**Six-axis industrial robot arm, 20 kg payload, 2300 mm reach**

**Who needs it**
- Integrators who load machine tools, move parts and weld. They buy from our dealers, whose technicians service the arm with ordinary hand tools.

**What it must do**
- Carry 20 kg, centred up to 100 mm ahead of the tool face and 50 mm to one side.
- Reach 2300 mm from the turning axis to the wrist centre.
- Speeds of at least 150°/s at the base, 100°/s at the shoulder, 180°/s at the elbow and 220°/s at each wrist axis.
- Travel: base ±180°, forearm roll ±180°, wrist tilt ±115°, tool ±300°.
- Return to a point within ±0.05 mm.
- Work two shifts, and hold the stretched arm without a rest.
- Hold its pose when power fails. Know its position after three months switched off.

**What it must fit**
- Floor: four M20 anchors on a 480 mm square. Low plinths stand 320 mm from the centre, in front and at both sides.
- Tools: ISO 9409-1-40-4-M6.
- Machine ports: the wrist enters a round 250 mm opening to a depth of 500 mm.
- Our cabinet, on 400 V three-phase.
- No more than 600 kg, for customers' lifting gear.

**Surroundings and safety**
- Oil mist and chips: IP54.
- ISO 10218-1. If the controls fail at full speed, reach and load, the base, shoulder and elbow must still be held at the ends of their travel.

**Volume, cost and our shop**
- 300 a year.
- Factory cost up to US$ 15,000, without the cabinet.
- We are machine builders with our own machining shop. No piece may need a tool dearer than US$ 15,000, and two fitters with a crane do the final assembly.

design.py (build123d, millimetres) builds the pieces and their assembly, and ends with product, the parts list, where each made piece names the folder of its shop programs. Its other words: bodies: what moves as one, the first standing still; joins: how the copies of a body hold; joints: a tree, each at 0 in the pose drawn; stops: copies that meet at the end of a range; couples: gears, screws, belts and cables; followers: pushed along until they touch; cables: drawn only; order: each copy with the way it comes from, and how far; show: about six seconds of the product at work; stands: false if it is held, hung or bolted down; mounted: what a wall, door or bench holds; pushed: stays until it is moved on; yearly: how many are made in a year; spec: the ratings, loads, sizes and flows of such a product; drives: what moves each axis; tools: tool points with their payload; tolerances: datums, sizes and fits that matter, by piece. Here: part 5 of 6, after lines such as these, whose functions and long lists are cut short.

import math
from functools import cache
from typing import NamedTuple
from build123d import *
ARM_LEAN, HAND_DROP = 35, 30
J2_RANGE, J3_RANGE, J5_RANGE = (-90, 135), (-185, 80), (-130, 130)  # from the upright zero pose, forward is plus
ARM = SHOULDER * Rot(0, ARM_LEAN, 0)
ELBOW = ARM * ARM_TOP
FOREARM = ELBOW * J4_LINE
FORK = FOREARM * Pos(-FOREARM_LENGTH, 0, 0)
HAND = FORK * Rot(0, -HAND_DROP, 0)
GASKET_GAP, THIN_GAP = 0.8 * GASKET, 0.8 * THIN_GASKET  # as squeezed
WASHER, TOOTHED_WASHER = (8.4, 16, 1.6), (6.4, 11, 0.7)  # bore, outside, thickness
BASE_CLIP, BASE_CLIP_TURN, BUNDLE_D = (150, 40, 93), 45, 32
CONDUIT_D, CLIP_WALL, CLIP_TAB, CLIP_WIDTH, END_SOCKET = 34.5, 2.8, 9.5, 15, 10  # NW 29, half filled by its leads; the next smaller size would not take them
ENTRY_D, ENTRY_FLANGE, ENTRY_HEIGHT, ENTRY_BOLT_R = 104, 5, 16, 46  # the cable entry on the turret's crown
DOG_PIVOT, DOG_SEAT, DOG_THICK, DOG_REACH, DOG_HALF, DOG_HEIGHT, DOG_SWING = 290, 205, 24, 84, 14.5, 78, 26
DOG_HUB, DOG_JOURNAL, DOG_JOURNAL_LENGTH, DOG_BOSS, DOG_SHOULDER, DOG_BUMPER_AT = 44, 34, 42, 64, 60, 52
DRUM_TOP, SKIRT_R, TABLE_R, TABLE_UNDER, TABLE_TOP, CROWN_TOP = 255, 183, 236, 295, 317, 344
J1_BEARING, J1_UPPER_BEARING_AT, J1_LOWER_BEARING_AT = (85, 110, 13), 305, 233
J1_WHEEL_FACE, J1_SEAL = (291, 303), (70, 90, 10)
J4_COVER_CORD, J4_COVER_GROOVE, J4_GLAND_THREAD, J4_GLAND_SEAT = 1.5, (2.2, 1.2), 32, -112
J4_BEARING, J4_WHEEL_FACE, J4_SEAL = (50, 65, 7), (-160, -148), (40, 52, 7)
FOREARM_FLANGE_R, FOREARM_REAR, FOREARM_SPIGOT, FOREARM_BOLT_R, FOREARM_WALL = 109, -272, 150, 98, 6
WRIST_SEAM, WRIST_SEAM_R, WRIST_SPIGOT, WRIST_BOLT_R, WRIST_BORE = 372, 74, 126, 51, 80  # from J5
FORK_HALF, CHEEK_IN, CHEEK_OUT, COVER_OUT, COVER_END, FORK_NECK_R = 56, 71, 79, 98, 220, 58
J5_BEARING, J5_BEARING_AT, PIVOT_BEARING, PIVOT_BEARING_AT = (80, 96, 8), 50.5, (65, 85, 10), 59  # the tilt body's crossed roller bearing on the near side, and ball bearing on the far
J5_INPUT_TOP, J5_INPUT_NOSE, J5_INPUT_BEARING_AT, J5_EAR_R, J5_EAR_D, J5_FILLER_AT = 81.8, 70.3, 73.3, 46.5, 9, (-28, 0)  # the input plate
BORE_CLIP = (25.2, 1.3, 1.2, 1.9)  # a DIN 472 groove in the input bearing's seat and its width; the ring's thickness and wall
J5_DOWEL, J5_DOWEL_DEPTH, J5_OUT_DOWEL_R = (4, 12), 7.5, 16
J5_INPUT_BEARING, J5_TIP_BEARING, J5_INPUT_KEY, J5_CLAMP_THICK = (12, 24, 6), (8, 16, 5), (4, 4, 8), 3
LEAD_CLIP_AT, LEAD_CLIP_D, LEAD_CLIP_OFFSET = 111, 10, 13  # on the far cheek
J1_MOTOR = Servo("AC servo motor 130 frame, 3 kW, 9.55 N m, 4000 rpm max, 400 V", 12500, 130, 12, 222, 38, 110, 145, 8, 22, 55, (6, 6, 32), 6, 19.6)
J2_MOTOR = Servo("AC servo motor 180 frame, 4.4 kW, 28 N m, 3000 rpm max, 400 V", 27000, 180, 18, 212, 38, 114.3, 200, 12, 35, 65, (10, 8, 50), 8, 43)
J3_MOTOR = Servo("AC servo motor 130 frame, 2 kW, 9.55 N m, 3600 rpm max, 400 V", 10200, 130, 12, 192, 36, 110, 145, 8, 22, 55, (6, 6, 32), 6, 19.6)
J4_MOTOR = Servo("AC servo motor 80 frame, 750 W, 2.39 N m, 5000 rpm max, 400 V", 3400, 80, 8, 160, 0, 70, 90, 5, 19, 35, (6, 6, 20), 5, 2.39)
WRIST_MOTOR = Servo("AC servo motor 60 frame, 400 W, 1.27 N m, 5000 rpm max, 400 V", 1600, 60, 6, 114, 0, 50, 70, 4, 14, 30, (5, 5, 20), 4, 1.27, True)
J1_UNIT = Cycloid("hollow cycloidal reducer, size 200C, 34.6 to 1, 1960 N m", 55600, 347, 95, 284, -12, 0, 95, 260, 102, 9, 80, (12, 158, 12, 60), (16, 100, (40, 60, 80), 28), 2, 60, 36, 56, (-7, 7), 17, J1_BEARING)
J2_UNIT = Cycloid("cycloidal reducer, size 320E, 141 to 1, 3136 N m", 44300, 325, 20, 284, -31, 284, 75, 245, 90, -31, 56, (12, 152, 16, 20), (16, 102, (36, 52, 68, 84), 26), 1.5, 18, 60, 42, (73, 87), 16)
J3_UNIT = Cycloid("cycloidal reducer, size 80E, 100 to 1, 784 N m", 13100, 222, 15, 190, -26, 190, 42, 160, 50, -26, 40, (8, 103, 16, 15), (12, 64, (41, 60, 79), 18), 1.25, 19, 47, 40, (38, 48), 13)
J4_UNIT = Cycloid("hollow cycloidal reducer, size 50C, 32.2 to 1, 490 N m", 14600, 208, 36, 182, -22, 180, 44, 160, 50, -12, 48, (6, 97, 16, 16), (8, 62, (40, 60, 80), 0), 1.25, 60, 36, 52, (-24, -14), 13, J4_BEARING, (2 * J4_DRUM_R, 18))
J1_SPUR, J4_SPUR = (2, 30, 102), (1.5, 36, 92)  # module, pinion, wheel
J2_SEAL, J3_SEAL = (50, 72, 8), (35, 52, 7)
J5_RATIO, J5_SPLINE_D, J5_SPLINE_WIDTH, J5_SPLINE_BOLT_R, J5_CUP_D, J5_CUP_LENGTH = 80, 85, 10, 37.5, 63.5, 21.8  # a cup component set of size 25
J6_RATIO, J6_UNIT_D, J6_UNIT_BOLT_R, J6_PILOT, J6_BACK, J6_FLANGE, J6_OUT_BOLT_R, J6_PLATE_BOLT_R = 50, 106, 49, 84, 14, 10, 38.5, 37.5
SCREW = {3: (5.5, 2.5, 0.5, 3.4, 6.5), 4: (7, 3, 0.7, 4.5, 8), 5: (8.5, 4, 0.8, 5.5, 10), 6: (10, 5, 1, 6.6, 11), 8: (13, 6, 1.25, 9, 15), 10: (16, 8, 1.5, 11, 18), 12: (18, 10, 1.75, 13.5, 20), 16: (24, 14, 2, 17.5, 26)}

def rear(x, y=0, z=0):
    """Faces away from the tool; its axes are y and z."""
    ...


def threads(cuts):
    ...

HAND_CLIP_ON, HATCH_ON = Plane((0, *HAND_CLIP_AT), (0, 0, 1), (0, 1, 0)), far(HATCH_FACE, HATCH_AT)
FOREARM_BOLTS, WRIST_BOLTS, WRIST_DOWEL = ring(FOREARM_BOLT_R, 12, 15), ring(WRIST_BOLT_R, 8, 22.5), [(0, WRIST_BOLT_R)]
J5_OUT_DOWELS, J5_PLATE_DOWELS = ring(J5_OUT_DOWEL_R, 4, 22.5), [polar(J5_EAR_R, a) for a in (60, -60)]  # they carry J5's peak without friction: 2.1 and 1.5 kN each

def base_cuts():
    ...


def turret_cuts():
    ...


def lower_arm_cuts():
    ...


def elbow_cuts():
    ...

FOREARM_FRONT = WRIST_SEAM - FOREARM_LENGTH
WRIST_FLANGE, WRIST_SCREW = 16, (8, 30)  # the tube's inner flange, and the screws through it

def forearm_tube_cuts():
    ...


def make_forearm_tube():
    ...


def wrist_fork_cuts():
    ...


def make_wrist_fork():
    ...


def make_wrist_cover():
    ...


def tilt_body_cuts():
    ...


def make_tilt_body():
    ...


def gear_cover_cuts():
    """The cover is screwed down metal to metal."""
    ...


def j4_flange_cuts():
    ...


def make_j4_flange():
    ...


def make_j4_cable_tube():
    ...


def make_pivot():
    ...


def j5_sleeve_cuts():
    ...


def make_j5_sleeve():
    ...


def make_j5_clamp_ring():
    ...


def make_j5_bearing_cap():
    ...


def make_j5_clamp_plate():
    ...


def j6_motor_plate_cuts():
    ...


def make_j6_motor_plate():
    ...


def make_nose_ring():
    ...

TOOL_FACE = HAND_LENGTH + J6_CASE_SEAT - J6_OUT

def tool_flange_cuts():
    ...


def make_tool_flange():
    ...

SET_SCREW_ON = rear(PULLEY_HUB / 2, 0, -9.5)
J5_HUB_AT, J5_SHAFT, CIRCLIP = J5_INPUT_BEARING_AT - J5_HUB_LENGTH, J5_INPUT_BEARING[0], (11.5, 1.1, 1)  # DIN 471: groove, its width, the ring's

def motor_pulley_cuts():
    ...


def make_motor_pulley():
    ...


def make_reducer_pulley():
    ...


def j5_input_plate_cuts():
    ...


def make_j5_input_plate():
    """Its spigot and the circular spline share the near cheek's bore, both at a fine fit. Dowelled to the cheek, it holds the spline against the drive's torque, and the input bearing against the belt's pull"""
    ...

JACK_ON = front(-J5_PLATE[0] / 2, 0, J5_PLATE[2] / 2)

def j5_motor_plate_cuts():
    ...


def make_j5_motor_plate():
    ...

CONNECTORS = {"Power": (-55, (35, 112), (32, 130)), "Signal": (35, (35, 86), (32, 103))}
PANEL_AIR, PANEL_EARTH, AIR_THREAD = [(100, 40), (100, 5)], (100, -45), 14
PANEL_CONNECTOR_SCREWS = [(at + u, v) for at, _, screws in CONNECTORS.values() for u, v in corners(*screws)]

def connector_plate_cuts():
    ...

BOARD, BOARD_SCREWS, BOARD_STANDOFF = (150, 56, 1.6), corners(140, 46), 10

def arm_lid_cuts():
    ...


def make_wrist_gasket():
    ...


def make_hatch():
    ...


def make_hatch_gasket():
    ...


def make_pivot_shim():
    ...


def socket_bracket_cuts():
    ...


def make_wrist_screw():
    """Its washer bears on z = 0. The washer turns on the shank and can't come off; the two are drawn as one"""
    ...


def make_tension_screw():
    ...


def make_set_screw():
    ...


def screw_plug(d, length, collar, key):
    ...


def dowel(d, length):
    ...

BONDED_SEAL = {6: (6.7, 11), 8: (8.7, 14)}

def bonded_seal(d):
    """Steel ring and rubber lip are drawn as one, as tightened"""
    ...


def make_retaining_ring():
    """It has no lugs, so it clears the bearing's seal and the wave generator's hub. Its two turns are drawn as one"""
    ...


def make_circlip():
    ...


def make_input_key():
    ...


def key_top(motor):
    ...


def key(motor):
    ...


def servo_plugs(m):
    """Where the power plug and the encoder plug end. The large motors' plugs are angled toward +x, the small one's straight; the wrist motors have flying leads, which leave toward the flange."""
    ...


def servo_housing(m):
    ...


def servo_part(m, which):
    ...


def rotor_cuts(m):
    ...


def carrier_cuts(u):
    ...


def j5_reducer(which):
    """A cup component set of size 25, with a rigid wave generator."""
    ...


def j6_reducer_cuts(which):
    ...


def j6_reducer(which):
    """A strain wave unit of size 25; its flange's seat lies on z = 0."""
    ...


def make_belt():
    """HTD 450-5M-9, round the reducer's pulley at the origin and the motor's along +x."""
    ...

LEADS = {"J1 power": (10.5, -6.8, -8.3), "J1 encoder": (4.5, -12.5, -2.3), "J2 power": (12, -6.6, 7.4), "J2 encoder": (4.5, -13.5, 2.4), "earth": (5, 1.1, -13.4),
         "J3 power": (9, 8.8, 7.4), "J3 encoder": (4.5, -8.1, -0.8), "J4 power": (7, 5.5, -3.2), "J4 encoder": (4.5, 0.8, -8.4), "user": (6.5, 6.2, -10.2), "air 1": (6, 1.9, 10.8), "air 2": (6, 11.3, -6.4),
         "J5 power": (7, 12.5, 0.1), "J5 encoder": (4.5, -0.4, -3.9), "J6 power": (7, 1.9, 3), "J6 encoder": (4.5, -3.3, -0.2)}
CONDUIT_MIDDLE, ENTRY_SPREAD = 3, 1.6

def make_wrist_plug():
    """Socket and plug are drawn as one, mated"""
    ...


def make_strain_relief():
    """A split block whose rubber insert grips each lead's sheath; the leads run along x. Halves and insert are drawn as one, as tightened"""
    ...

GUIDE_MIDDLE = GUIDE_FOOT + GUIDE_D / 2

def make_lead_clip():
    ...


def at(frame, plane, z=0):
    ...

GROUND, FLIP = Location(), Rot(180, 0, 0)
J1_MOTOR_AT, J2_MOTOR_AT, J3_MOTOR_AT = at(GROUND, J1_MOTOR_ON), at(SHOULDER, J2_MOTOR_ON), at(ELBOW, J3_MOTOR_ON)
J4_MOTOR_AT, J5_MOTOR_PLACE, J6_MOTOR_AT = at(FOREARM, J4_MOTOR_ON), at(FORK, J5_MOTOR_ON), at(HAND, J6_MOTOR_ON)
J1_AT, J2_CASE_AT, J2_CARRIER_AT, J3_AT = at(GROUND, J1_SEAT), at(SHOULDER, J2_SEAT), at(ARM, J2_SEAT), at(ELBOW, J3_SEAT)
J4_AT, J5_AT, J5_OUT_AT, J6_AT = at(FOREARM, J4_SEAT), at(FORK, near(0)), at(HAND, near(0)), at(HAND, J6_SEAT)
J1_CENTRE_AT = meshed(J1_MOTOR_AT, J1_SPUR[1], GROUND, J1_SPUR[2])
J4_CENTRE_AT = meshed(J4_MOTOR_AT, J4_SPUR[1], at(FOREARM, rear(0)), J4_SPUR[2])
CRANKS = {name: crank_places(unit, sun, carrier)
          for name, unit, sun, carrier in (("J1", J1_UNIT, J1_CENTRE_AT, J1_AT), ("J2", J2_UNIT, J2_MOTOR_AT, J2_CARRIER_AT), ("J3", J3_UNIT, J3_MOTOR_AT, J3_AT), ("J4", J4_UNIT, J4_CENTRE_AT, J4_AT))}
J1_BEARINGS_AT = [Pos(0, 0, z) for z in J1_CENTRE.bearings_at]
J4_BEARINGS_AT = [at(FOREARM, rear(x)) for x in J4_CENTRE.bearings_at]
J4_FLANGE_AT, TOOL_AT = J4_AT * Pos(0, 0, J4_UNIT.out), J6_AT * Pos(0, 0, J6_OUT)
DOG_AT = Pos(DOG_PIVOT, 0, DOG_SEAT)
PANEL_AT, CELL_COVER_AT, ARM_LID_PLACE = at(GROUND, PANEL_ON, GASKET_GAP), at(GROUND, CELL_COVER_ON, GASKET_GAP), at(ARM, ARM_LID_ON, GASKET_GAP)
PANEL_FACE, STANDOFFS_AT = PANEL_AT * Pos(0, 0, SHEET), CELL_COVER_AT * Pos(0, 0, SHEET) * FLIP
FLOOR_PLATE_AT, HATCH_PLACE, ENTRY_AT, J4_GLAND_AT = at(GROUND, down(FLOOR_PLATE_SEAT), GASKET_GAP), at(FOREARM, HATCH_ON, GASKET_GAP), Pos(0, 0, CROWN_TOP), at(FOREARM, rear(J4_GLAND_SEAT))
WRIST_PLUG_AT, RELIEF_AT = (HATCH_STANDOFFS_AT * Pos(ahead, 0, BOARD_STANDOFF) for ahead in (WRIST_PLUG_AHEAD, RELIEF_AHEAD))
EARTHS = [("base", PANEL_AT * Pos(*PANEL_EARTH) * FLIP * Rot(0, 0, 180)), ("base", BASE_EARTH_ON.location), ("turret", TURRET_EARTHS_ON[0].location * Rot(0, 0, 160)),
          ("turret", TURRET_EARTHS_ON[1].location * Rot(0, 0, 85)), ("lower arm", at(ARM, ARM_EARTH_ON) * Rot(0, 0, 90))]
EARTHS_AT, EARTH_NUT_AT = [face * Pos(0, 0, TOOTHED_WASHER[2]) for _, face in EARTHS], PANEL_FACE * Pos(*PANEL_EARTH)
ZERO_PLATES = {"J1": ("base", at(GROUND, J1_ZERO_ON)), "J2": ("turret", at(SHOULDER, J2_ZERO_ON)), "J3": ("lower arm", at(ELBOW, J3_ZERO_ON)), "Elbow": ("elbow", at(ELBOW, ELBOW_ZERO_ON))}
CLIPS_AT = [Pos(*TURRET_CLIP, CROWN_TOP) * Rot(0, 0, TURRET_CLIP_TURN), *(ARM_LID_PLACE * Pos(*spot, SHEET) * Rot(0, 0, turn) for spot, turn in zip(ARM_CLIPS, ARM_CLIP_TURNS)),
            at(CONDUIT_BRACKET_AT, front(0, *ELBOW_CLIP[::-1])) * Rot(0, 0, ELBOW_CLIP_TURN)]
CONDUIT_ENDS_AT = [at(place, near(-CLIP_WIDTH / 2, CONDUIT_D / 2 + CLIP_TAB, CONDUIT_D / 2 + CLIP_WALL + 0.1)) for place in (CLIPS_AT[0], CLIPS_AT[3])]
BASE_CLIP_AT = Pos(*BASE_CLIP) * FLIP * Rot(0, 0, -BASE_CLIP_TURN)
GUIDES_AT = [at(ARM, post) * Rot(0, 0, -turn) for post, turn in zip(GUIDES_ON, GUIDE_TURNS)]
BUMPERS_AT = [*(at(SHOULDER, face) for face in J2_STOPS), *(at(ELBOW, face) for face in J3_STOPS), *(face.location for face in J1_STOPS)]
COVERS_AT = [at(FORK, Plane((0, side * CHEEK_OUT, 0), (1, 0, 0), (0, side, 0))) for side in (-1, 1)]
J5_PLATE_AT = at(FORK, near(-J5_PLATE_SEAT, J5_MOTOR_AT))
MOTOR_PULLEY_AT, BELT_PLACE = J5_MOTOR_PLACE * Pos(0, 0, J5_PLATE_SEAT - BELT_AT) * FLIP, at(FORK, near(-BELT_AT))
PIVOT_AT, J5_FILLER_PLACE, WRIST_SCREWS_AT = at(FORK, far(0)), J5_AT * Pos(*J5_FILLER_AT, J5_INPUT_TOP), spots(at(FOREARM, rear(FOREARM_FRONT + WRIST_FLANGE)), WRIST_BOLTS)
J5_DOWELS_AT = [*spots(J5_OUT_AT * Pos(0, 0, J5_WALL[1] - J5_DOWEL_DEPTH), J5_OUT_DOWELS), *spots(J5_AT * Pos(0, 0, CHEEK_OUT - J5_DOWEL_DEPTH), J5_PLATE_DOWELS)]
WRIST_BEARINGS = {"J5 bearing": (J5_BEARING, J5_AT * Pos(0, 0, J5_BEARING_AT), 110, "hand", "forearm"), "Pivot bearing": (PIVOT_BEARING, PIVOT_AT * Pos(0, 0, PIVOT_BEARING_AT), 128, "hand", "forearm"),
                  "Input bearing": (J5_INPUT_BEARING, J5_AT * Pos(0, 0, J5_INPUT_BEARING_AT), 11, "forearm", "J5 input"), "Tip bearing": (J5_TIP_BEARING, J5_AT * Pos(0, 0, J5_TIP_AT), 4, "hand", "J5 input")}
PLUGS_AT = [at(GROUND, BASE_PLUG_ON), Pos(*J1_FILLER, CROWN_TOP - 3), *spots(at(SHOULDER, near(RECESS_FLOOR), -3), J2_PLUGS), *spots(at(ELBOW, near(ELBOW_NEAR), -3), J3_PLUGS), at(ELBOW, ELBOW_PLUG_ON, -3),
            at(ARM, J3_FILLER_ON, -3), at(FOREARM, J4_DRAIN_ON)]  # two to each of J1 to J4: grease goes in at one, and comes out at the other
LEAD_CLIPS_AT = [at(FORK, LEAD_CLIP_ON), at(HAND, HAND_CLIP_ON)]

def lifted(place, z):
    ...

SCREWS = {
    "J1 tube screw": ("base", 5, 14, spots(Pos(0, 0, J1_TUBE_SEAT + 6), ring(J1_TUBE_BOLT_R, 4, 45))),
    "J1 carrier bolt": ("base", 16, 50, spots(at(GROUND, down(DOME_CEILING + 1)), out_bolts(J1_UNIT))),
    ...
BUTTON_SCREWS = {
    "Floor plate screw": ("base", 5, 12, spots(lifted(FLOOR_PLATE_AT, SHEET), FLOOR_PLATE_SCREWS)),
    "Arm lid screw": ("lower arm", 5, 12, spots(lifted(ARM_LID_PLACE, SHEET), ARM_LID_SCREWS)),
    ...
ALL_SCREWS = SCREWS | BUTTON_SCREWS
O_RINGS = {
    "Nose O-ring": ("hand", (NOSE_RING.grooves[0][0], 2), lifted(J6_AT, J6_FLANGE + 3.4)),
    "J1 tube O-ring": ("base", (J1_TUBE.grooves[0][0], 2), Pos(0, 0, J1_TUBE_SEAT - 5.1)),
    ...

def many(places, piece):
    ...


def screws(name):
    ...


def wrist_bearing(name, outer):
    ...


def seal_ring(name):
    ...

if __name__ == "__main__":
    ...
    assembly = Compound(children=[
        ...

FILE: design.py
        J4_FLANGE_AT * make_j4_flange(),  # J4 flange-1
        J4_FLANGE_AT * make_j4_cable_tube(),  # J4 cable tube-1
        seal_ring("J4 tube O-ring"),  # J4 tube O-ring-1
        *screws("J4 tube screw"),  # J4 tube screw
        FOREARM * make_forearm_tube(),  # Forearm tube-1
        *screws("Forearm screw"),  # Forearm screw
        *many(WRIST_SCREWS_AT, make_wrist_screw()),  # Wrist screw
        at(FOREARM, HATCH_ON) * make_hatch_gasket(),  # Hatch gasket-1
        HATCH_PLACE * make_hatch(),  # Hatch-1
        *screws("Hatch screw"),  # Hatch screw
        WRIST_PLUG_AT * make_wrist_plug(),  # Wrist plug-1
        *screws("Wrist plug screw"),  # Wrist plug screw
        RELIEF_AT * make_strain_relief(),  # Strain relief-1
        *screws("Strain relief screw"),  # Strain relief screw
        at(FORK, rear(WRIST_SEAM - 5)) * Pos(*WRIST_DOWEL[0]) * dowel(6, 16),  # Wrist dowel-1
        FORK * make_wrist_fork(),  # Wrist fork-1
        J5_MOTOR_PLACE * servo_housing(WRIST_MOTOR),  # J5 motor housing-1
        J5_MOTOR_PLACE * servo_part(WRIST_MOTOR, "stator"),  # J5 motor stator-1
        J5_MOTOR_PLACE * servo_part(WRIST_MOTOR, "bearings"),  # J5 motor bearings-1
        J5_MOTOR_PLACE * servo_part(WRIST_MOTOR, "brake"),  # J5 motor brake-1
        J5_MOTOR_PLACE * servo_part(WRIST_MOTOR, "encoder"),  # J5 motor encoder-1
        J5_MOTOR_PLACE * servo_part(WRIST_MOTOR, "rotor"),  # J5 motor rotor-1
        J5_MOTOR_PLACE * key(WRIST_MOTOR),  # J5 key-1
        *screws("J5 motor screw"),  # J5 motor screw
        J5_PLATE_AT * make_j5_motor_plate(),  # J5 motor plate-1
        *screws("J5 plate screw"),  # J5 plate screw
        J5_PLATE_AT * at(GROUND, JACK_ON, 9 - 2.8) * make_tension_screw(),  # Tension screw-1
        MOTOR_PULLEY_AT * make_motor_pulley(),  # Motor pulley-1
        at(MOTOR_PULLEY_AT, rear(key_top(WRIST_MOTOR) + 5, 0, SET_SCREW_ON.origin.Z)) * make_set_screw(),  # Set screw-1
        BELT_PLACE * make_belt(),  # Belt-1
        J5_AT * make_reducer_pulley(),  # Reducer pulley-1
        J5_AT * make_input_key(),  # Input key-1
        lifted(J5_AT, J5_HUB_AT - CIRCLIP[2]) * make_circlip(),  # Circlip-1
        wrist_bearing("Input bearing", True),  # Input bearing outer ring-1
        wrist_bearing("Input bearing", False),  # Input bearing inner ring-1
        wrist_bearing("Tip bearing", True),  # Tip bearing outer ring-1
        wrist_bearing("Tip bearing", False),  # Tip bearing inner ring-1
        lifted(J5_AT, J5_INPUT_BEARING_AT - BORE_CLIP[2]) * make_retaining_ring(),  # Retaining ring-1
        J5_AT * make_j5_input_plate(),  # J5 input plate-1
        *many(J5_DOWELS_AT, dowel(*J5_DOWEL)),  # J5 dowel
        *screws("Input plate screw"),  # Input plate screw
        *screws("J5 grease screw"),  # J5 grease screw
        J5_FILLER_PLACE * bonded_seal(6),  # J5 screw seal-1
        J5_AT * j5_reducer("circular spline"),  # J5 reducer circular spline-1
        J5_OUT_AT * j5_reducer("flexspline"),  # J5 reducer flexspline-1
        J5_AT * j5_reducer("wave generator"),  # J5 reducer wave generator-1
        *screws("J5 spline screw"),  # J5 spline screw
        seal_ring("J5 sleeve O-ring"),  # J5 sleeve O-ring-1
        seal_ring("J5 input O-ring"),  # J5 input O-ring-1
        J5_OUT_AT * make_j5_clamp_plate(),  # J5 clamp plate-1
        *screws("J5 output screw"),  # J5 output screw
        J5_AT * make_j5_sleeve(),  # J5 sleeve-1
        wrist_bearing("J5 bearing", True),  # J5 bearing outer ring-1
        wrist_bearing("J5 bearing", False),  # J5 bearing inner ring-1
        J5_AT * make_j5_clamp_ring(),  # J5 clamp ring-1
        *screws("J5 ring screw"),  # J5 ring screw
        J5_OUT_AT * make_j5_bearing_cap(),  # J5 bearing cap-1
        *screws("J5 cap screw"),  # J5 cap screw
        *many(COVERS_AT, make_wrist_gasket()),  # Wrist gasket
        *many([lifted(place, THIN_GAP) for place in COVERS_AT], make_wrist_cover()),  # Wrist cover
        *screws("Near cover screw"),  # Near cover screw
        *screws("Far cover screw"),  # Far cover screw
        *many(LEAD_CLIPS_AT, make_lead_clip()),  # Lead clip
        *screws("Lead clip screw"),  # Lead clip screw
        *screws("Hand clip screw"),  # Hand clip screw
        HAND * make_tilt_body(),  # Tilt body-1
        PIVOT_AT * make_pivot(),  # Pivot-1
        *screws("Pivot screw"),  # Pivot screw
        lifted(PIVOT_AT, CHEEK_OUT) * make_pivot_shim(),  # Pivot shim-1
        wrist_bearing("Pivot bearing", True),  # Pivot bearing outer ring-1
        wrist_bearing("Pivot bearing", False),  # Pivot bearing inner ring-1
        J6_MOTOR_AT * servo_housing(WRIST_MOTOR),  # J6 motor housing-1
        J6_MOTOR_AT * servo_part(WRIST_MOTOR, "stator"),  # J6 motor stator-1
        J6_MOTOR_AT * servo_part(WRIST_MOTOR, "bearings"),  # J6 motor bearings-1
        J6_MOTOR_AT * servo_part(WRIST_MOTOR, "brake"),  # J6 motor brake-1
        J6_MOTOR_AT * servo_part(WRIST_MOTOR, "encoder"),  # J6 motor encoder-1
        J6_MOTOR_AT * servo_part(WRIST_MOTOR, "rotor"),  # J6 motor rotor-1
        J6_MOTOR_AT * key(WRIST_MOTOR),  # J6 key-1
        *screws("J6 motor screw"),  # J6 motor screw
        J6_MOTOR_AT * make_j6_motor_plate(),  # J6 motor plate-1
        *screws("J6 plate screw"),  # J6 plate screw
        seal_ring("J6 motor O-ring"),  # J6 motor O-ring-1
        seal_ring("J6 plate O-ring"),  # J6 plate O-ring-1
        seal_ring("J6 output O-ring"),  # J6 output O-ring-1
        J6_AT * j6_reducer("case"),  # J6 reducer case-1
        J6_AT * j6_reducer("rollers"),  # J6 reducer rollers-1
        J6_AT * j6_reducer("output"),  # J6 reducer output-1
        J6_AT * Rot(0, 0, 90) * j6_reducer("wave generator"),  # J6 reducer wave generator-1
        *screws("Wave generator screw"),  # Wave generator screw
        *screws("J6 case screw"),  # J6 case screw
        J6_AT * make_nose_ring(),  # Nose ring-1
        seal_ring("Nose O-ring"),  # Nose O-ring-1
        TOOL_AT * make_tool_flange(),  # Tool flange-1
        *screws("Tool flange screw"),  # Tool flange screw
        lifted(TOOL_AT, TOOL_FACE - 11) * screw_plug(8, 8, 12, 4),  # J6 grease plug-1
    ])


# ================================================================ the product
YELLOW, IRON, CAST_ALUMINIUM, GEAR_STEEL = "#f5b01e paint", "ductile iron", "aluminium A356", "case-hardening steel 16MnCr5"
STEEL, TOUGH_STEEL, SHEET_STEEL, PLATE_STEEL, ALUMINIUM, RUBBER = "steel C45", "alloy steel 42CrMo4", "steel DC01", "mild steel S235", "aluminium 6061-T6", "rubber NBR"
MOTORS = {"J1": (J1_MOTOR, J1_MOTOR_AT, "turret"), "J2": (J2_MOTOR, J2_MOTOR_AT, "turret"), "J3": (J3_MOTOR, J3_MOTOR_AT, "elbow"),
          "J4": (J4_MOTOR, J4_MOTOR_AT, "elbow"), "J5": (WRIST_MOTOR, J5_MOTOR_PLACE, "forearm"), "J6": (WRIST_MOTOR, J6_MOTOR_AT, "hand")}
CYCLOIDS = {"J1": (J1_UNIT, "turret", "base"), "J2": (J2_UNIT, "turret", "lower arm"), "J3": (J3_UNIT, "elbow", "lower arm"), "J4": (J4_UNIT, "elbow", "forearm")}  # the case's body, the carrier's
# material, finish and share of the unit's mass
MOTOR_PARTS = {"housing": ("aluminium", "#1c1c1e paint", 0.22), "stator": ("copper", "copper", 0.43), "bearings": ("bearing steel", "ground steel", 0.01),
               "brake": ("steel", "blackened steel", 0.12), "encoder": ("FR4", "green plastic", 0.01), "rotor": ("steel", "bright steel", 0.21)}
CYCLOID_PARTS = {"case": 0.34, "bearings": 0.07, "carrier": 0.38, "discs": 0.174, "crank": 0.012}
WAVE_PARTS = {"case": 0.475, "rollers": 0.025, "output": 0.35, "wave generator": 0.15}
J5_PARTS = {"circular spline": 0.42, "flexspline": 0.17, "wave generator": 0.41}
J5_REDUCER = "strain wave reducer, cup set 25 with rigid wave generator and dowel holes, 80 to 1, 63 N m"
J6_REDUCER = "strain wave reducer, unit 25, 50 to 1, 39 N m"


def made(name, material, finish, cuts=()):
    return {name: {"folder": name.lower().replace(" ", "_"), "material": material, "finish": finish, **({"threads": threads(cuts)} if threads(cuts) else {})}}


def bought(name, label, material, finish, grams, cuts=(), **more):
    return {name: {"bought": label, "material": material, "finish": finish, "grams": round(grams, 1), **({"threads": threads(cuts)} if threads(cuts) else {}), **more}}


def thread(male, d, pitch, z0, z1):
    return [{"male": male, "d": d, "pitch": pitch, "from": [0, 0, z0], "to": [0, 0, z1]}]


def merged(*entries):
    return {name: entry for group in entries for name, entry in group.items()}


def bearing(name, size, grams, kind="open"):
    label = ("slim crossed roller bearing {} x {} x {}, preloaded, {}, 11 kN" if size is J5_BEARING else "thin section bearing {} x {} x {}, radial, {}").format(*size, kind)
    return merged(bought(name + " outer ring", label, "bearing steel", "ground steel", 0.6 * grams), bought(name + " inner ring", label, "bearing steel", "ground steel", 0.4 * grams))


PIECES = merged(
    made("Base", IRON, YELLOW, base_cuts()), made("Turret", IRON, YELLOW, turret_cuts()), made("Lower arm", IRON, YELLOW, lower_arm_cuts()),
    made("Elbow", IRON, YELLOW, elbow_cuts()), made("Gear cover", IRON, YELLOW, gear_cover_cuts()),
    made("Forearm tube", CAST_ALUMINIUM, YELLOW, forearm_tube_cuts()), made("Wrist fork", CAST_ALUMINIUM, YELLOW, wrist_fork_cuts()),
    made("Wrist cover", CAST_ALUMINIUM, YELLOW), made("Tilt body", CAST_ALUMINIUM, YELLOW, tilt_body_cuts()),
    *(made(name, GEAR_STEEL, "ground steel") for name in ("J1 pinion", "J1 centre gear", "J2 input gear", "J3 input gear", "J4 pinion", "J4 centre gear")),
    made("J1 cable tube", STEEL, "blackened steel"), made("J4 cable tube", STEEL, "blackened steel"), made("J4 flange", STEEL, YELLOW, j4_flange_cuts()),
    made("Pivot", STEEL, "blackened steel"), made("Tool flange", STEEL, "blackened steel", tool_flange_cuts()),
    made("Stop dog", TOUGH_STEEL, YELLOW), made("Bumper plate", SHEET_STEEL, "grey steel"),
    made("J5 motor plate", ALUMINIUM, "aluminium", j5_motor_plate_cuts()), made("J6 motor plate", ALUMINIUM, "aluminium", j6_motor_plate_cuts()),
    made("Motor pulley", ALUMINIUM, "aluminium", motor_pulley_cuts()), made("Reducer pulley", STEEL, "blackened steel"), made("Nose ring", ALUMINIUM, "aluminium"),
    made("Connector plate", SHEET_STEEL, YELLOW, connector_plate_cuts()), made("Battery cover", SHEET_STEEL, YELLOW), made("Arm lid", SHEET_STEEL, YELLOW, arm_lid_cuts()),

    made("Zero blade", PLATE_STEEL, YELLOW), made("Socket bracket", PLATE_STEEL, "#2a2a2c paint", socket_bracket_cuts()), made("Conduit bracket", PLATE_STEEL, "#2a2a2c paint"),
    *(made(name, RUBBER, "black rubber") for name in ("Connector gasket", "Battery gasket", "Wrist gasket")),
    made("Bumper", RUBBER, "#f5b01e plastic"), made("Battery board", "FR4", "green plastic"), made("Arm gasket", RUBBER, "black rubber"), made("Floor plate", SHEET_STEEL, YELLOW),
    made("Floor gasket", RUBBER, "black rubber"), made("Hatch", SHEET_STEEL, YELLOW), made("Hatch gasket", RUBBER, "black rubber"), made("Pivot shim", SHEET_STEEL, "grey steel"), made("Zero plate", SHEET_STEEL, YELLOW),
    made("J5 sleeve", STEEL, "blackened steel", j5_sleeve_cuts()), made("J5 clamp plate", STEEL, "blackened steel"), made("J5 input plate", STEEL, "blackened steel", j5_input_plate_cuts()),
    made("J5 clamp ring", STEEL, "blackened steel"), made("J5 bearing cap", STEEL, YELLOW),
    *(bought(f"{joint} motor {part}", f"{motor.label}, with 24 V brake of {motor.brake:g} N m, absolute encoder, shaft seal and thermal protector", material, finish, share * motor.grams, rotor_cuts(motor) if part == "rotor" else ())
      for joint, (motor, _, _) in MOTORS.items() for part, (material, finish, share) in MOTOR_PARTS.items()),
    *(bought(f"{joint} key", "shaft key {} x {} x {}, DIN 6885 form A".format(*motor.key), STEEL, "bright steel", 0.0075 * math.prod(motor.key)) for joint, (motor, _, _) in MOTORS.items()),
    *(bought(f"{joint} reducer {part}", unit.label, "alloy steel", YELLOW if unit.sun_bearing and part == "case" else "grey steel" if part in ("case", "carrier") else "ground steel", share * unit.grams, carrier_cuts(unit) if part == "carrier" else ())
      for joint, (unit, _, _) in CYCLOIDS.items() for part, share in CYCLOID_PARTS.items()),
    *(bought(f"J5 reducer {part}", J5_REDUCER, "alloy steel", "grey steel", share * 470) for part, share in J5_PARTS.items()),
    *(bought(f"J6 reducer {part}", J6_REDUCER, "alloy steel", "blackened steel" if part == "output" else "grey steel", share * 1550, j6_reducer_cuts(part)) for part, share in WAVE_PARTS.items()),
    bearing("J1 gear bearing", J1_BEARING, 310), bearing("J4 gear bearing", J4_BEARING, 50), *(bearing(name, size, grams, "sealed 2RS") for name, (size, _, grams, *_) in WRIST_BEARINGS.items()),
    *(bought(f"{joint} seal", "rotary shaft seal {} x {} x {}, type A, nbr".format(*size), "rubber", "black rubber", size[1] * size[2] / 16) for joint, size in (("J1", J1_SEAL), ("J2", J2_SEAL), ("J3", J3_SEAL), ("J4", J4_SEAL))),
    {name: {"bought": "ORING {:g}x{:g}".format(*size)} for name, (_, size, _) in O_RINGS.items()},
    {name: {"bought": f"ISO4762 M{d}x{length}", "finish": "blackened steel"} for name, (_, d, length, _) in SCREWS.items()},
    {name: {"bought": f"ISO7380 M{d}x{length}", "finish": "blackened steel"} for name, (_, d, length, _) in BUTTON_SCREWS.items()},
    {"Tension screw": {"bought": "ISO4017 M4x12"}, "Set screw": {"bought": "ISO4026 M4x5"}, "Bumper screw": {"bought": "ISO7380 M5x10", "finish": "blackened steel"},
     "Wrist dowel": {"bought": "ISO2338 6x16"}, "J5 dowel": {"bought": "ISO2338 {}x{}".format(*J5_DOWEL)}, "Clip nut": {"bought": "ISO4032 M6"}, "Earth nut": {"bought": "ISO4032 M6"},
     "Connector nut": {"bought": "CLINCH M4"}, "Arm clip nut": {"bought": "CLINCH M6"}},
    bought("Toothed washer", "serrated lock washer M6, DIN 6798 A", "spring steel", "zinc steel", 0.4),
    bought("Gear cover O-ring", "O-ring 175 x 1.5, nitrile 70 Shore", RUBBER, "black rubber", 1.2),
    bought("Input key", "shaft key {} x {} x {}, DIN 6885 form A".format(*J5_INPUT_KEY), STEEL, "bright steel", 0.9),
    bought("Standoff", f"blind press-in standoff M3, {BOARD_STANDOFF} long, barrel 4.2", "steel", "zinc steel", 0.9, threads=thread(False, 3, 0.5, BOARD_STANDOFF, BOARD_STANDOFF - 4)),
    *(bought(f"{joint} screw seal", "bonded seal M{}, {} x {} x 1, nitrile, 400 bar".format(d, *BONDED_SEAL[d]), "steel", "zinc steel", 0.5) for joint, d in (("J2", 8), ("J3", 6), ("J5", 6))),
    bought("Dog screw", f"shoulder screw 12 x {DOG_SHOULDER}, M10, ISO 7379, 12.9", "steel", "blackened steel", 78, threads=thread(True, 10, 1.5, 0, -16)),
    bought("Grease plug", "screw plug DIN908 M12x1.5, steel, with captive seal", "mild steel S235", "blackened steel", 13.4, threads=thread(True, 12, 1.5, -2.25, -12)),
    bought("J6 grease plug", "screw plug DIN908 M8x1, steel, with captive seal", "mild steel S235", "blackened steel", 5, threads=thread(True, 8, 1, -1.5, -8)),
    bought("Circlip", "shaft circlip DIN 471 12 x 1", "spring steel", "blackened steel", 0.5, flexible=True),
    bought("Retaining ring", f"spiral retaining ring for a bore of {J5_INPUT_BEARING[1]}, in a DIN 472 groove", "spring steel", "blackened steel", 1.3, flexible=True),
    bought("Wrist screw", "socket cap screw M{}x{}, 12.9, with captive washer, ISO 10644".format(*WRIST_SCREW), "steel", "blackened steel", 18.5, threads=thread(True, WRIST_SCREW[0], SCREW[WRIST_SCREW[0]][2], -2, WASHER[2] - WRIST_SCREW[1])),
    bought("Belt", "timing belt round-tooth 5 mm, 9 wide, endless, 450 long, 90 teeth", "rubber", "black rubber", 14, flexible=True),
    bought("Power connector", "heavy-duty bulkhead connector 24 B, IP65, modular pin insert, 690 V 40 A, with coding pins and its flange gasket", "aluminium", YELLOW, 420),
    bought("Signal connector", "heavy-duty bulkhead connector 16 B, IP65, modular socket insert, 250 V 10 A, with coding pins and its flange gasket", "aluminium", YELLOW, 340),
    bought("Wrist plug", "modular plug and socket, keyed and latched, for two motors and their encoders, 400 V 10 A", "PA6", "black plastic", 45),
    bought("Strain relief", "split cable clamp block with a rubber insert for four leads, two M3", "PA6", "black plastic", 8),
    bought("Cable entry", f"split cable entry plate, round, with grommets for {len(LEADS)} leads and a face seal, IP65", "PA6", "black plastic", 120),
    bought("J4 gland", f"cable gland M{J4_GLAND_THREAD}x1.5 with a slit sealing insert for four leads, IP68", "brass", "grey steel", 85, threads=thread(True, J4_GLAND_THREAD, 1.5, 0, -8)),
    bought("Guide stud", "swivel conduit holder NW 29, M8", "steel", "zinc steel", 18, threads=thread(True, 8, 1.25, 0, -12)),
    bought("Guide ring", "swivel conduit holder NW 29, M8", "PA6", "black plastic", 12),
    bought("Earth terminal", "ring terminal M6, 6 mm2", "copper", "tin", 3),
    bought("User socket", "circular panel socket with square flange, 19 pins, 63 V 5 A, with gasket and cap", "zinc", "blackened steel", 70),
    bought("Air union", "push-in bulkhead union for 6 mm tube, M14x1", "brass", "blackened steel", 28, threads=thread(True, AIR_THREAD, 1, 0, -16)),
    bought("Union nut", "panel nut M14x1", "brass", "grey steel", 4, threads=thread(False, AIR_THREAD, 1, 0, 4)),
    bought("Clip", f"conduit clamp {CONDUIT_D} mm, rubber-lined steel, M6", "steel", "zinc steel", 22),
    bought("Conduit end", "split end fitting for corrugated conduit NW 29, with lead-out lip", "PA6", "black plastic", 5),
    bought("Harness clamp", f"cable clamp {BUNDLE_D} mm, rubber-lined steel, M6", "steel", "zinc steel", 34),
    bought("Lead clip", f"cable clip {LEAD_CLIP_D} mm, nylon, M4", "PA6", "black plastic", 0.8),
    bought("Gland", "cable gland M12x1.5 for leads of 3 to 6.5 mm, IP68", "brass", "grey steel", 12, threads=thread(True, 12, 1.5, 0, -8)),
)


def each(*names):
    """All copies of these pieces; a name with its number is that copy alone."""
    count = lambda name: len(ALL_SCREWS[name][3]) if name in ALL_SCREWS else 3 if name.endswith("crank") else 1
    return [copy for name in names for copy in ([name] if name.rpartition("-")[2].isdigit() else (f"{name}-{k + 1}" for k in range(count(name))))]


def bumpers(*numbers):
    return [name for k in numbers for name in (f"Bumper plate-{k}", f"Bumper-{k}", f"Bumper screw-{2 * k - 1}", f"Bumper screw-{2 * k}")]


def numbered(name, start, end):
    return [f"{name}-{k}" for k in range(start, end + 1)]


WRIST_SCREWS, FLEXSPLINE_DOWELS, PLATE_DOWELS = numbered("Wrist screw", 1, len(WRIST_BOLTS)), numbered("J5 dowel", 1, len(J5_OUT_DOWELS)), numbered("J5 dowel", len(J5_OUT_DOWELS) + 1, len(J5_DOWELS_AT))
HATCH_STANDOFFS = numbered("Standoff", 5, 8)
BODIES = {
    "base": each("Base"),
    "stop dog": each("Stop dog"),
    "turret": each("Turret", "Zero blade", "J1 seal", "J2 seal", "J1 gear bearing outer ring-2", *bumpers(1, 2), "Clip-1", "Conduit end-1", "Cable entry", "Grease plug-2", "Grease plug-3", "Grease plug-4"),
    "lower arm": each("Lower arm", "Arm lid", "Arm gasket", *bumpers(3, 4), "Clip-2", "Clip-3", "Arm clip nut-1", "Arm clip nut-2", "Guide stud-1", "Guide stud-2", "Grease plug-7"),
    "J2 guide": each("Guide ring-1"), "J3 guide": each("Guide ring-2"),
    "elbow": each("Elbow", "Gear cover", "Gear cover O-ring", "J4 gland", "J3 seal", "J4 seal", "J4 gear bearing outer ring-2", "Socket bracket", "User socket", "Air union-3", "Air union-4", "Union nut-3", "Union nut-4",
                  "Conduit bracket", "Clip-4", "Conduit end-2", "Clip nut", "Grease plug-5", "Grease plug-6", "Grease plug-8"),
    "forearm": each("Forearm tube", "J4 flange", "J4 cable tube", "J4 gear bearing outer ring-1", "Hatch", "Hatch gasket", *HATCH_STANDOFFS, "Wrist plug", "Strain relief", "Wrist fork", "Wrist dowel", *WRIST_SCREWS, "Lead clip-1",
                    "J5 reducer circular spline", "J5 sleeve", "J5 clamp ring", "J5 input plate", *PLATE_DOWELS, "Retaining ring", "J5 screw seal", "J5 motor plate", "Tension screw", "Belt", "Pivot", "Pivot shim", "Wrist gasket-1", "Wrist gasket-2", "Wrist cover-1", "Wrist cover-2"),
    "hand": each("Tilt body", "J5 reducer flexspline", *FLEXSPLINE_DOWELS, "J5 clamp plate", "J5 bearing cap", "Lead clip-2", "J6 reducer case", "J6 reducer rollers", "J6 motor plate", "Nose ring"),
    "flange": each("Tool flange", "J6 reducer output", "J6 grease plug"),
    "J1 rotor": each("J1 pinion"), "J2 rotor": each("J2 input gear", "J2 screw seal"), "J3 rotor": each("J3 input gear", "J3 screw seal"), "J4 rotor": each("J4 pinion"),
    "J5 rotor": each("Motor pulley", "Set screw"), "J6 rotor": each("J6 reducer wave generator"),
    "J1 centre gear": each("J1 centre gear", "J1 gear bearing inner ring-1", "J1 gear bearing inner ring-2"),
    "J4 centre gear": each("J4 centre gear", "J4 gear bearing inner ring-1", "J4 gear bearing inner ring-2"),
    "J5 input": each("Reducer pulley", "J5 reducer wave generator", "Input key", "Circlip"),
    **{f"{joint} crank {k}": [f"{joint} reducer crank-{k}"] for joint in CYCLOIDS for k in (1, 2, 3)},
}
for joint, (_, _, body) in MOTORS.items():
    BODIES[body] += each(*(f"{joint} motor {part}" for part in MOTOR_PARTS if part != "rotor"))
    BODIES[f"{joint} rotor"] += each(f"{joint} motor rotor", f"{joint} key")
for joint, (_, case, carrier) in CYCLOIDS.items():
    BODIES[case] += each(f"{joint} reducer case", f"{joint} reducer bearings")
    BODIES[carrier] += each(f"{joint} reducer carrier", f"{joint} reducer discs")
for name, (body, *_) in (ALL_SCREWS | O_RINGS).items():
    BODIES[body] += each(name)
for name, (*_, outer, inner) in WRIST_BEARINGS.items():
    BODIES[outer] += each(name + " outer ring")
    BODIES[inner] += each(name + " inner ring")
for k, (body, _) in enumerate(EARTHS, 1):
    BODIES[body] += [f"Earth terminal-{k}", f"Toothed washer-{k}"]
for k, (body, _) in enumerate(ZERO_PLATES.values(), 1):
    BODIES[body] += [f"Zero plate-{k}"]


def point(place, *xyz):
    return [round(v, 4) for v in (place * Pos(*xyz)).position] if xyz else [round(v, 4) for v in place.position]


def way(place, *xyz, by=1):
    """A direction in a place's coordinates; its z if none is given."""
    return [round(by * v, 6) + 0.0 for v in ((place * Pos(*(xyz or (0, 0, 1)))).position - place.position).normalized()]


def hinge(name, parent, child, place, axis, **more):
    return {"name": name, "type": "hinge", "on": parent, "moves": child, "at": point(place), "axis": axis, **more}


AXES = {"J1": [0, 0, 1], "J2": [0, -1, 0], "J3": [0, -1, 0], "J4": way(J4_AT), "J5": [0, -1, 0], "J6": way(J6_AT)}
JOINTS = [
    hinge("J1", "base", "turret", J1_AT, AXES["J1"], range=[-180, 180]),
    hinge("J2", "turret", "lower arm", J2_CASE_AT, AXES["J2"], range=[a + ARM_LEAN for a in J2_RANGE]),
    hinge("J3", "lower arm", "elbow", J3_AT, AXES["J3"], range=list(J3_RANGE)),
    hinge("J4", "elbow", "forearm", J4_AT, AXES["J4"], range=[-200, 200]),
    hinge("J5", "forearm", "hand", FORK, AXES["J5"], range=[a - HAND_DROP for a in J5_RANGE]),
    hinge("J6", "hand", "flange", J6_AT, AXES["J6"], range=[-360, 360]),
    hinge("stop dog", "base", "stop dog", DOG_AT, [0, 0, 1], range=[-DOG_SWING, DOG_SWING]),
    *(hinge(f"{joint} rotor", body, f"{joint} rotor", place, AXES[joint]) for joint, (_, place, body) in MOTORS.items()),
    hinge("J1 centre gear", "turret", "J1 centre gear", J1_BEARINGS_AT[1], AXES["J1"]),
    hinge("J4 centre gear", "elbow", "J4 centre gear", J4_BEARINGS_AT[1], AXES["J4"]),
    hinge("J5 input", "forearm", "J5 input", lifted(J5_AT, J5_INPUT_BEARING_AT), AXES["J5"]),
    *(hinge(f"{joint} guide", "lower arm", f"{joint} guide", place, AXES[joint], slack=True) for joint, place in zip(("J2", "J3"), GUIDES_AT)),
    *(hinge(f"{joint} crank {k + 1}", carrier, f"{joint} crank {k + 1}", place, AXES[joint]) for joint, (_, _, carrier) in CYCLOIDS.items() for k, place in enumerate(CRANKS[joint])),
]

COUPLES = []
for joint, sun, driver, part, sense in (("J1", "J1 centre gear", "J1 centre gear", "case", -1), ("J2", "J2 input gear", "J2 rotor", "discs", 1),
                                        ("J3", "J3 input gear", "J3 rotor", "bearings", -1), ("J4", "J4 centre gear", "J4 centre gear", "discs", 1)):
    # A crank turns once for each pin of the ring that the discs pass; the sun, which meshes with all three, turns with the carrier too.
    unit = CYCLOIDS[joint][0]
    COUPLES += [{"follows": f"{joint} crank {k}", "drive": joint, "ratio": -sense * unit.pins, "between": [f"{joint} reducer crank-{k}", f"{joint} reducer {part}-1"], "unit": True} for k in (1, 2, 3)]
    COUPLES.append({"follows": driver, "drive": f"{joint} crank 1", "ratio": -unit.ratio / unit.pins, "between": [f"{sun}-1", f"{joint} reducer crank-1"]})
COUPLES += [
    {"follows": "J1 rotor", "drive": "J1 centre gear", "ratio": -J1_SPUR[2] / J1_SPUR[1], "between": ["J1 pinion-1", "J1 centre gear-1"]},
    {"follows": "J4 rotor", "drive": "J4 centre gear", "ratio": -J4_SPUR[2] / J4_SPUR[1], "between": ["J4 pinion-1", "J4 centre gear-1"]},
    {"follows": "J5 input", "drive": "J5", "ratio": -J5_RATIO, "between": ["J5 reducer wave generator-1", "J5 reducer flexspline-1"], "unit": True},
    {"follows": "J5 rotor", "drive": "J5 input", "between": ["Motor pulley-1", "Reducer pulley-1"], "belt": "Belt-1"},
    {"follows": "J6 rotor", "drive": "J6", "ratio": -J6_RATIO, "between": ["J6 reducer wave generator-1", "J6 reducer output-1"], "unit": True},
]


def put(names, direction, travel, **more):
    return {"put": each(*names.split(", ")) if names[0] != "@" else [names], "from": direction, "travel": travel, **more}


def first(names):
    return {"put": each(*names.split(", "))}


def against(direction):
    return [-v + 0.0 for v in direction]


def driven(*names, spare=10):
    """Screws go in along their own axes; those of one name that stand alike go in one step."""
    out = []
    for name in names:
        _, d, length, places = ALL_SCREWS[name]
        for direction in dict.fromkeys(tuple(way(place)) for place in places):
            out.append({"put": [f"{name}-{k + 1}" for k, place in enumerate(places) if tuple(way(place)) == direction], "from": list(direction), "travel": length + d + spare})
    return out


def unit_parts(joint, kind):
    return ", ".join(f"{joint} {kind} {part}" for part in (MOTOR_PARTS if kind == "motor" else CYCLOID_PARTS if joint in CYCLOIDS else WAVE_PARTS))


def bumper_steps(k):
    steel, rubber, *screws = bumpers(k)
    direction = way(BUMPERS_AT[k - 1])
    return [{"group": f"bumper {k}", "steps": [first(steel), put(rubber, direction, 10)]}, put(f"@bumper {k}", direction, 20), put(", ".join(screws), direction, 25)]  # the rubber is moulded on, not put on


def motor_steps(joint, gear_name, screw_name, travel):
    place = MOTORS[joint][1]
    return [{"group": f"{joint} motor", "steps": [first(unit_parts(joint, "motor")), put(f"{joint} key", way(place, 1, 0, 0), 20), put(f"{joint} motor O-ring", against(way(place)), 80),
                                                put(gear_name, against(way(place)), 80), *[put(f"{joint} screw seal", against(way(place)), 10)] * (joint in ("J2", "J3")), *driven(screw_name)]},
            put(f"@{joint} motor", way(place), travel), *driven(f"{joint} motor screw")]


def earth_steps(k, travel=20):
    return [put(f"{name}-{k}", way(EARTHS_AT[k - 1]), travel) for name in ("Toothed washer", "Earth terminal")]


def zero_steps(name):
    return [put(f"Zero plate-{list(ZERO_PLATES).index(name) + 1}", way(ZERO_PLATES[name][1]), 10), *driven(f"{name} zero screw")]


def rings(name):
    return f"{name} outer ring, {name} inner ring"


def reducer_steps(joint, place, travel):
    return [{"group": f"{joint} reducer", "steps": [first(unit_parts(joint, "reducer")), put(f"{joint} pilot O-ring", against(way(place)), 50), put(f"{joint} output O-ring", way(place), 20)]},
            put(f"@{joint} reducer", way(place), travel), *driven(f"{joint} case bolt")]


def centre_gear_steps(joint, place, travel):
    pair = lambda k: f"{joint} gear bearing outer ring-{k}, {joint} gear bearing inner ring-{k}"
    return {"group": f"{joint} centre gear", "steps": [first(f"{joint} centre gear"), put(pair(1), against(way(place)), travel), put(pair(2), way(place), travel)]}


UP, DOWN, NEAR, FAR = [0, 0, 1], [0, 0, -1], [0, -1, 0], [0, 1, 0]
AHEAD, ASTERN, NOSE = AXES["J4"], against(AXES["J4"]), AXES["J6"]
CONNECTOR_NUTS = [f"Connector nut-{k + 1}" for k in range(len(PANEL_CONNECTOR_SCREWS))]
# the wrist is a unit of its own, built on a bench
WRIST_ORDER = [
    first("Wrist fork"),
    {"group": "hand", "steps": [
        first("Tilt body"),
        {"group": "J6 drive", "steps": [first(unit_parts("J6", "reducer")), put("J6 plate O-ring", against(NOSE), 10), put("J6 motor plate", against(NOSE), 20), *driven("J6 plate screw"),
                                        {"group": "J6 motor", "steps": [first(unit_parts("J6", "motor")), put("J6 key", way(J6_MOTOR_AT, 1, 0, 0), 20), put("J6 motor O-ring", NOSE, 40)]},
                                        put("@J6 motor", against(NOSE), 40), *driven("J6 motor screw"), *driven("Wave generator screw", spare=30)]},
        put("@J6 drive", NOSE, 170), *driven("J6 case screw"), {"group": "nose ring", "steps": [first("Nose ring"), put("Nose O-ring", against(NOSE), 10)]}, put("@nose ring", NOSE, 35),
        put("J6 output O-ring", NOSE, 10), put("Tool flange", NOSE, 15), *driven("Tool flange screw"), put("J6 grease plug", NOSE, 25),
        put("Lead clip-2", FAR, 50), *driven("Hand clip screw", spare=40), put(rings("Pivot bearing"), FAR, 20),
        {"group": "J5 sleeve", "steps": [first("J5 sleeve"), put(rings("J5 bearing"), FAR, 20), put("J5 clamp ring", FAR, 10), *driven("J5 ring screw")]},
        put(", ".join(FLEXSPLINE_DOWELS), NEAR, 35), put("@J5 sleeve", NEAR, 30), put("J5 bearing cap", NEAR, 20), *driven("J5 cap screw")]},
    put("@hand", AHEAD, 170), put("Pivot shim", FAR, 10), put("Pivot", FAR, 35), *driven("Pivot screw"), put("Lead clip-1", FAR, 20), *driven("Lead clip screw"),
    put("J5 reducer flexspline", NEAR, 45), put("J5 clamp plate", NEAR, 45), *driven("J5 output screw", spare=30),
    put("J5 sleeve O-ring", NEAR, 25), put("J5 reducer circular spline", NEAR, 25), put("J5 input O-ring", NEAR, 15),
    {"group": "J5 input", "steps": [first("J5 input plate"), put(rings("Input bearing"), FAR, 15), put("Retaining ring", FAR, 10), put("Reducer pulley", NEAR, 45), put("Input key", way(J5_AT, 1, 0, 0), 3, path=[way(J5_AT, 1, 0, 0, by=3), way(J5_AT, 0, 0, -1, by=20)]),
                                    put("J5 reducer wave generator", FAR, 35), put("Circlip", FAR, 20), put(rings("Tip bearing"), FAR, 10)]},
    put(", ".join(PLATE_DOWELS), NEAR, 20), put("@J5 input", NEAR, 45), *driven("J5 spline screw", "Input plate screw"), put("J5 screw seal", NEAR, 15), *driven("J5 grease screw"),
    {"group": "J5 motor", "steps": [first(unit_parts("J5", "motor")), put("J5 key", way(J5_MOTOR_PLACE, 1, 0, 0), 20), put("J5 motor plate", NEAR, 45), *driven("J5 motor screw"),
                                    put("Motor pulley", NEAR, 30), put("Set screw", way(J5_MOTOR_PLACE, 1, 0, 0), 10), put("Tension screw", AHEAD, 15)]},
    put("@J5 motor", NEAR, 150), {"put": ["Belt-1"], "in_place": "wound"}, *driven("J5 plate screw"),  # the endless belt is slipped over the pulleys while the plate is slid in
    put("Wrist gasket-1", NEAR, 25), put("Wrist cover-1", NEAR, 25), *driven("Near cover screw"), put("Wrist gasket-2", FAR, 25), put("Wrist cover-2", FAR, 25), *driven("Far cover screw"),
    put("Wrist dowel", ASTERN, 25),
]
# The harness is drawn in, and the gears are greased, before the clamps, plugs and covers are closed; neither is a step here
ORDER = [
    first("Base"), put("Gland", FAR, 60), put("Harness clamp", DOWN, 110), *driven("Base clip screw", spare=90), *earth_steps(2, 110), *driven("Base earth screw", spare=90),
    *bumper_steps(5), *bumper_steps(6), put("Stop dog", UP, 80), put("Dog screw", UP, 90), *zero_steps("J1"),
    {"group": "J1 tube", "steps": [first("J1 cable tube"), put("J1 tube O-ring", DOWN, 20)]}, put("@J1 tube", UP, 60), *driven("J1 tube screw"),
    {"group": "turntable", "steps": [first("Turret"), put("J1 seal", DOWN, 90), centre_gear_steps("J1", J1_CENTRE_AT, 25), put("@J1 centre gear", DOWN, 100), *reducer_steps("J1", J1_AT, 60),
                                     put("Zero blade", DOWN, 20), *driven("Blade screw")]},
    put("@turntable", UP, 230), *driven("J1 carrier bolt"),
    *bumper_steps(1), *bumper_steps(2), *zero_steps("J2"), put("Clip-1", UP, 20), put("Conduit end-1", UP, 45), *earth_steps(3), *earth_steps(4), *driven("Turret clip screw", "Turret earth screw"),
    put("Cable entry", UP, 30), put("Cable entry screw-1, Cable entry screw-2", UP, 25, path=[[0, 0, 25], [0, -80, 0]]), put("Cable entry screw-3, Cable entry screw-4", UP, 25),
    *(put(f"Grease plug-{k + 1}", way(PLUGS_AT[k]), 25) for k in range(4)),
    *motor_steps("J1", "J1 pinion", "J1 pinion screw", 110),
    put("J2 seal", NEAR, 30), *reducer_steps("J2", J2_CASE_AT, 90),
    {"group": "lower arm", "steps": [first("Lower arm"), *bumper_steps(3), *bumper_steps(4), *zero_steps("J3"), put("Grease plug-7", FAR, 25), *earth_steps(5, 50), *driven("Arm earth screw", spare=40),
                                     put("Arm gasket", way(ARM_LID_PLACE), 10),
                                     {"group": "arm lid", "steps": [first("Arm lid"), put("Arm clip nut-1, Arm clip nut-2", against(way(ARM_LID_PLACE)), 10)]}, put("@arm lid", way(ARM_LID_PLACE), 20),
                                     *driven("Arm lid screw"), put("Clip-2, Clip-3", way(ARM_LID_PLACE), 20), *driven("Arm clip screw")]},
    put("@lower arm", FAR, 120), *driven("J2 carrier bolt"),
    *motor_steps("J2", "J2 input gear", "J2 input screw", 290),
    {"group": "elbow", "steps": [first("Elbow"), put("J3 seal", NEAR, 30), *reducer_steps("J3", J3_AT, 90), *reducer_steps("J4", J4_AT, 40), put("Grease plug-5, Grease plug-6", NEAR, 25), *zero_steps("Elbow")]},
    put("@elbow", NEAR, 80), *driven("J3 carrier bolt"), put("Guide stud-1, Guide ring-1", FAR, 25), put("Guide stud-2, Guide ring-2", FAR, 25),
    # The wrist is screwed to the forearm's tube on the bench, with a long straight driver through the tube's open rear end; then the J4 flange closes it
    {"group": "forearm", "steps": [
        first("Forearm tube"), {"group": "wrist", "steps": WRIST_ORDER}, put("@wrist", AHEAD, 30), put(", ".join(WRIST_SCREWS), ASTERN, FOREARM_REAR - FOREARM_FRONT + WRIST_SCREW[1]),
        {"group": "J4 flange", "steps": [first("J4 flange"), {"group": "J4 tube", "steps": [first("J4 cable tube"), put("J4 tube O-ring", ASTERN, 170)]}, put("@J4 tube", AHEAD, 175), *driven("J4 tube screw")]},
        put("@J4 flange", ASTERN, 40), *driven("Forearm screw")]},
    put("@forearm", AHEAD, 160), *driven("J4 carrier bolt"),
    centre_gear_steps("J4", J4_CENTRE_AT, 15), put("@J4 centre gear", ASTERN, 82.3, path=[way(FOREARM, 1, 0, 0, by=82.3), way(FOREARM, 0, 0, 1, by=200)]),
    {"group": "gear cover", "steps": [first("Gear cover"), put("J4 seal, Gear cover O-ring", AHEAD, 25), put("Grease plug-8", ASTERN, 25)]}, put("@gear cover", ASTERN, 27, path=[way(FOREARM, 1, 0, 0, by=27), way(FOREARM, 0, 0, 1, by=220)]), *driven("Gear cover screw"),
    *motor_steps("J4", "J4 pinion", "J4 pinion screw", 65), *driven("J4 lobe screw"), put("J4 gland", ASTERN, 20),
    {"group": "conduit bracket", "steps": [first("Conduit bracket"), put("Clip-4", way(CLIPS_AT[3]), 20), *driven("Elbow clip screw"), put("Clip nut", against(way(CLIPS_AT[3])), 15),
                                           put("Conduit end-2", way(CONDUIT_ENDS_AT[1]), 20)]},
    put("@conduit bracket", ASTERN, 30), *driven("Conduit bracket screw"),
    put("Socket bracket", NEAR, 20), *driven("Socket bracket screw"), put("User socket, Air union-3, Air union-4", AHEAD, 22), *driven("Socket screw", spare=20), put("Union nut-3, Union nut-4", ASTERN, 18),
    *motor_steps("J3", "J3 input gear", "J3 input screw", 160),
    {"group": "hatch", "steps": [first("Hatch"), put(", ".join(HATCH_STANDOFFS), FAR, 15), put("Wrist plug, Strain relief", NEAR, 10), *driven("Wrist plug screw", "Strain relief screw")]},
    put("Hatch gasket", FAR, 10), put("@hatch", FAR, 40), *driven("Hatch screw"),
    {"group": "connector plate", "steps": [first("Connector plate"), put(", ".join(CONNECTOR_NUTS), against(way(PANEL_AT)), 10),
                                           put("Power connector, Signal connector, Air union-1, Air union-2", way(PANEL_AT), 25), *driven("Connector screw", spare=50),
                                           put("Union nut-1, Union nut-2", against(way(PANEL_AT)), 20), *earth_steps(1), *driven("Plate earth screw"), put("Toothed washer-6", way(PANEL_AT), 15), put("Earth nut", way(PANEL_AT), 15)]},

    put("Connector gasket", way(PANEL_AT), 10), put("@connector plate", way(PANEL_AT), 30), *driven("Panel screw"),
    {"group": "battery cover", "steps": [first("Battery cover"), put("Standoff-1, Standoff-2, Standoff-3, Standoff-4", FAR, 15), put("Battery board", NEAR, 10), *driven("Board screw")]},
    put("Battery gasket", FAR, 10), put("@battery cover", FAR, 40), *driven("Battery cover screw"),
    put("Floor gasket", DOWN, 20), put("Floor plate", DOWN, 20), *driven("Floor plate screw"),
]


def stations(body, frame, *rows):
    """Points on a cable's way: (x, y, z) and the heading there, in a link's coordinates."""
    return [(body, Vector(point(frame, *row[:3])), Vector(way(frame, *row[3:]))) for row in rows]


def laid(run):
    """A bundle along these stations, without twist. Each gets the direction of the bundle's u, which begins along y."""
    side, before, out = Vector(0, 1, 0), run[0][2], []
    for body, middle, heading in run:
        side -= (before + heading) * (side.dot(heading) / (1 + before.dot(heading)))
        out.append((body, middle, heading, side))
        before = heading
    return out


def strand(bundle, u, v):
    """One cable of a bundle, at (u, v) from its middle."""
    return [(body, middle + side * u + heading.cross(side) * v, heading) for body, middle, heading, side in bundle]


def cable(d, *runs, finish="black rubber"):
    return {"d": d, "finish": finish, "through": [[body, [round(c, 2) for c in spot], [round(c, 4) for c in heading]] for run in runs for body, spot, heading in run]}


def contact(connector, u, v, way=-1):
    """Where a lead leaves a connector's insert."""
    return stations("base", PANEL_FACE, (CONNECTORS[connector][0] + u, v, -16, 0, 0, way))


def plug(joint, k):
    """Where a lead enters a motor's power (0) or encoder (1) plug or outlet."""
    motor, place, body = MOTORS[joint]
    return stations(body, place, (*servo_plugs(motor)[k], *((-1, 0, 0) if motor.cap else (0, 0, 1) if motor.flying_leads else (0, 1, 0))))


def clamped(body, clip, sense, d=CONDUIT_D, along=0):
    return stations(body, clip, (d / 2 + CLIP_TAB, along, d / 2 + CLIP_WALL + 0.1, 0, sense, 0))


def guided(k, rise):
    return stations(f"J{k + 2} guide", GUIDES_AT[k], (0, 0, GUIDE_MIDDLE, 0, 1, rise))


def earth(k, way=-1):
    """Where a lead enters an earth terminal."""
    return stations(EARTHS[k][0], EARTHS_AT[k], (24, 0, 3, way, 0, 0))


def base_run(*rows):
    return stations("base", GROUND, *rows)


def turret_run(*rows):
    return stations("turret", GROUND, *rows)


def elbow_run(*rows):
    return stations("elbow", ELBOW, *rows)


def fork_run(*rows):
    return stations("forearm", FORK, *rows)


# The laced harness is gripped in the base, lies once round the dome, rises through the J1 tube and is gripped again in the cable entry: 1.05 m take J1's twist, 170 degrees a metre.
# It arches through the turret's window and climbs the lower arm's far side in a conduit, which has an end fitting behind its first and its last clip.
# Its free lengths, from clip to clip, are 790 at J2 and 815 at J3. Each slides through a swivel guide that stands off the axis, toward the beam, and so takes up the slack of both ends of the range:
# from end to end of either range the conduit bends to no less than R108, over three diameters, and stays clear of the castings.
# The lacing that binds the leads between the clamps isn't drawn
RISER = laid((clamped("base", BASE_CLIP_AT, -1, BUNDLE_D, 8) + clamped("base", BASE_CLIP_AT, -1, BUNDLE_D, -8)
              + base_run((0, 138, 52, -1, 0, 0), (-138, 0, 52, 0, -1, 0), (-72, -150, 52, 1, 0, 0), (0, -80, 52, 0, 1, 0), (0, 0, 134, 0, 0, 1)))[::-1])[::-1]
CONDUIT = [*stations("turret", CONDUIT_ENDS_AT[0], (0, 0, END_SOCKET, 0, 0, -1), (0, 0, -CLIP_WIDTH, 0, 0, -1)),
           *turret_run((-64, 290, 382, -0.79, 0.51, 0.34), (-154, 322, 452, -0.61, 0.03, 0.79)), *guided(0, -0.14), *stations("lower arm", ARM, (-43, 294, 210, 0.03, 0, 1)),
           *clamped("lower arm", CLIPS_AT[1], -1), *stations("lower arm", ARM, (57, 288, 488, -0.15, -0.06, 0.99), (16, 283, 579, -0.47, -0.05, 0.88)), *clamped("lower arm", CLIPS_AT[2], 1), *guided(1, 0.22),
           *elbow_run((20, 339, 60, -0.12, 0.36, 0.92), (-12, 360, 177, -0.37, -0.12, 0.92), (-60, 300, 271, -0.31, -0.82, 0.47), (-73, 180, 283, 0.12, -0.96, -0.25)),
           *stations("elbow", CONDUIT_ENDS_AT[1], (0, 0, -CLIP_WIDTH, 0, 0, 1), (0, 0, END_SOCKET, 0, 0, 1))]
HARNESS = laid(turret_run((0, 0, CROWN_TOP - 7, 0, 0, 1), (0, 0, CROWN_TOP + ENTRY_HEIGHT, 0, 0, 1), (24, 58, 402, 0.45, 0.88, -0.15)) + CONDUIT)


def lead(name, start, *end, **more):
    """A lead from the base to the turret's crown."""
    d, u, v = LEADS[name]
    return cable(d, start, strand(RISER, u, v), strand(HARNESS[:2], ENTRY_SPREAD * u, ENTRY_SPREAD * v), *end, **more)
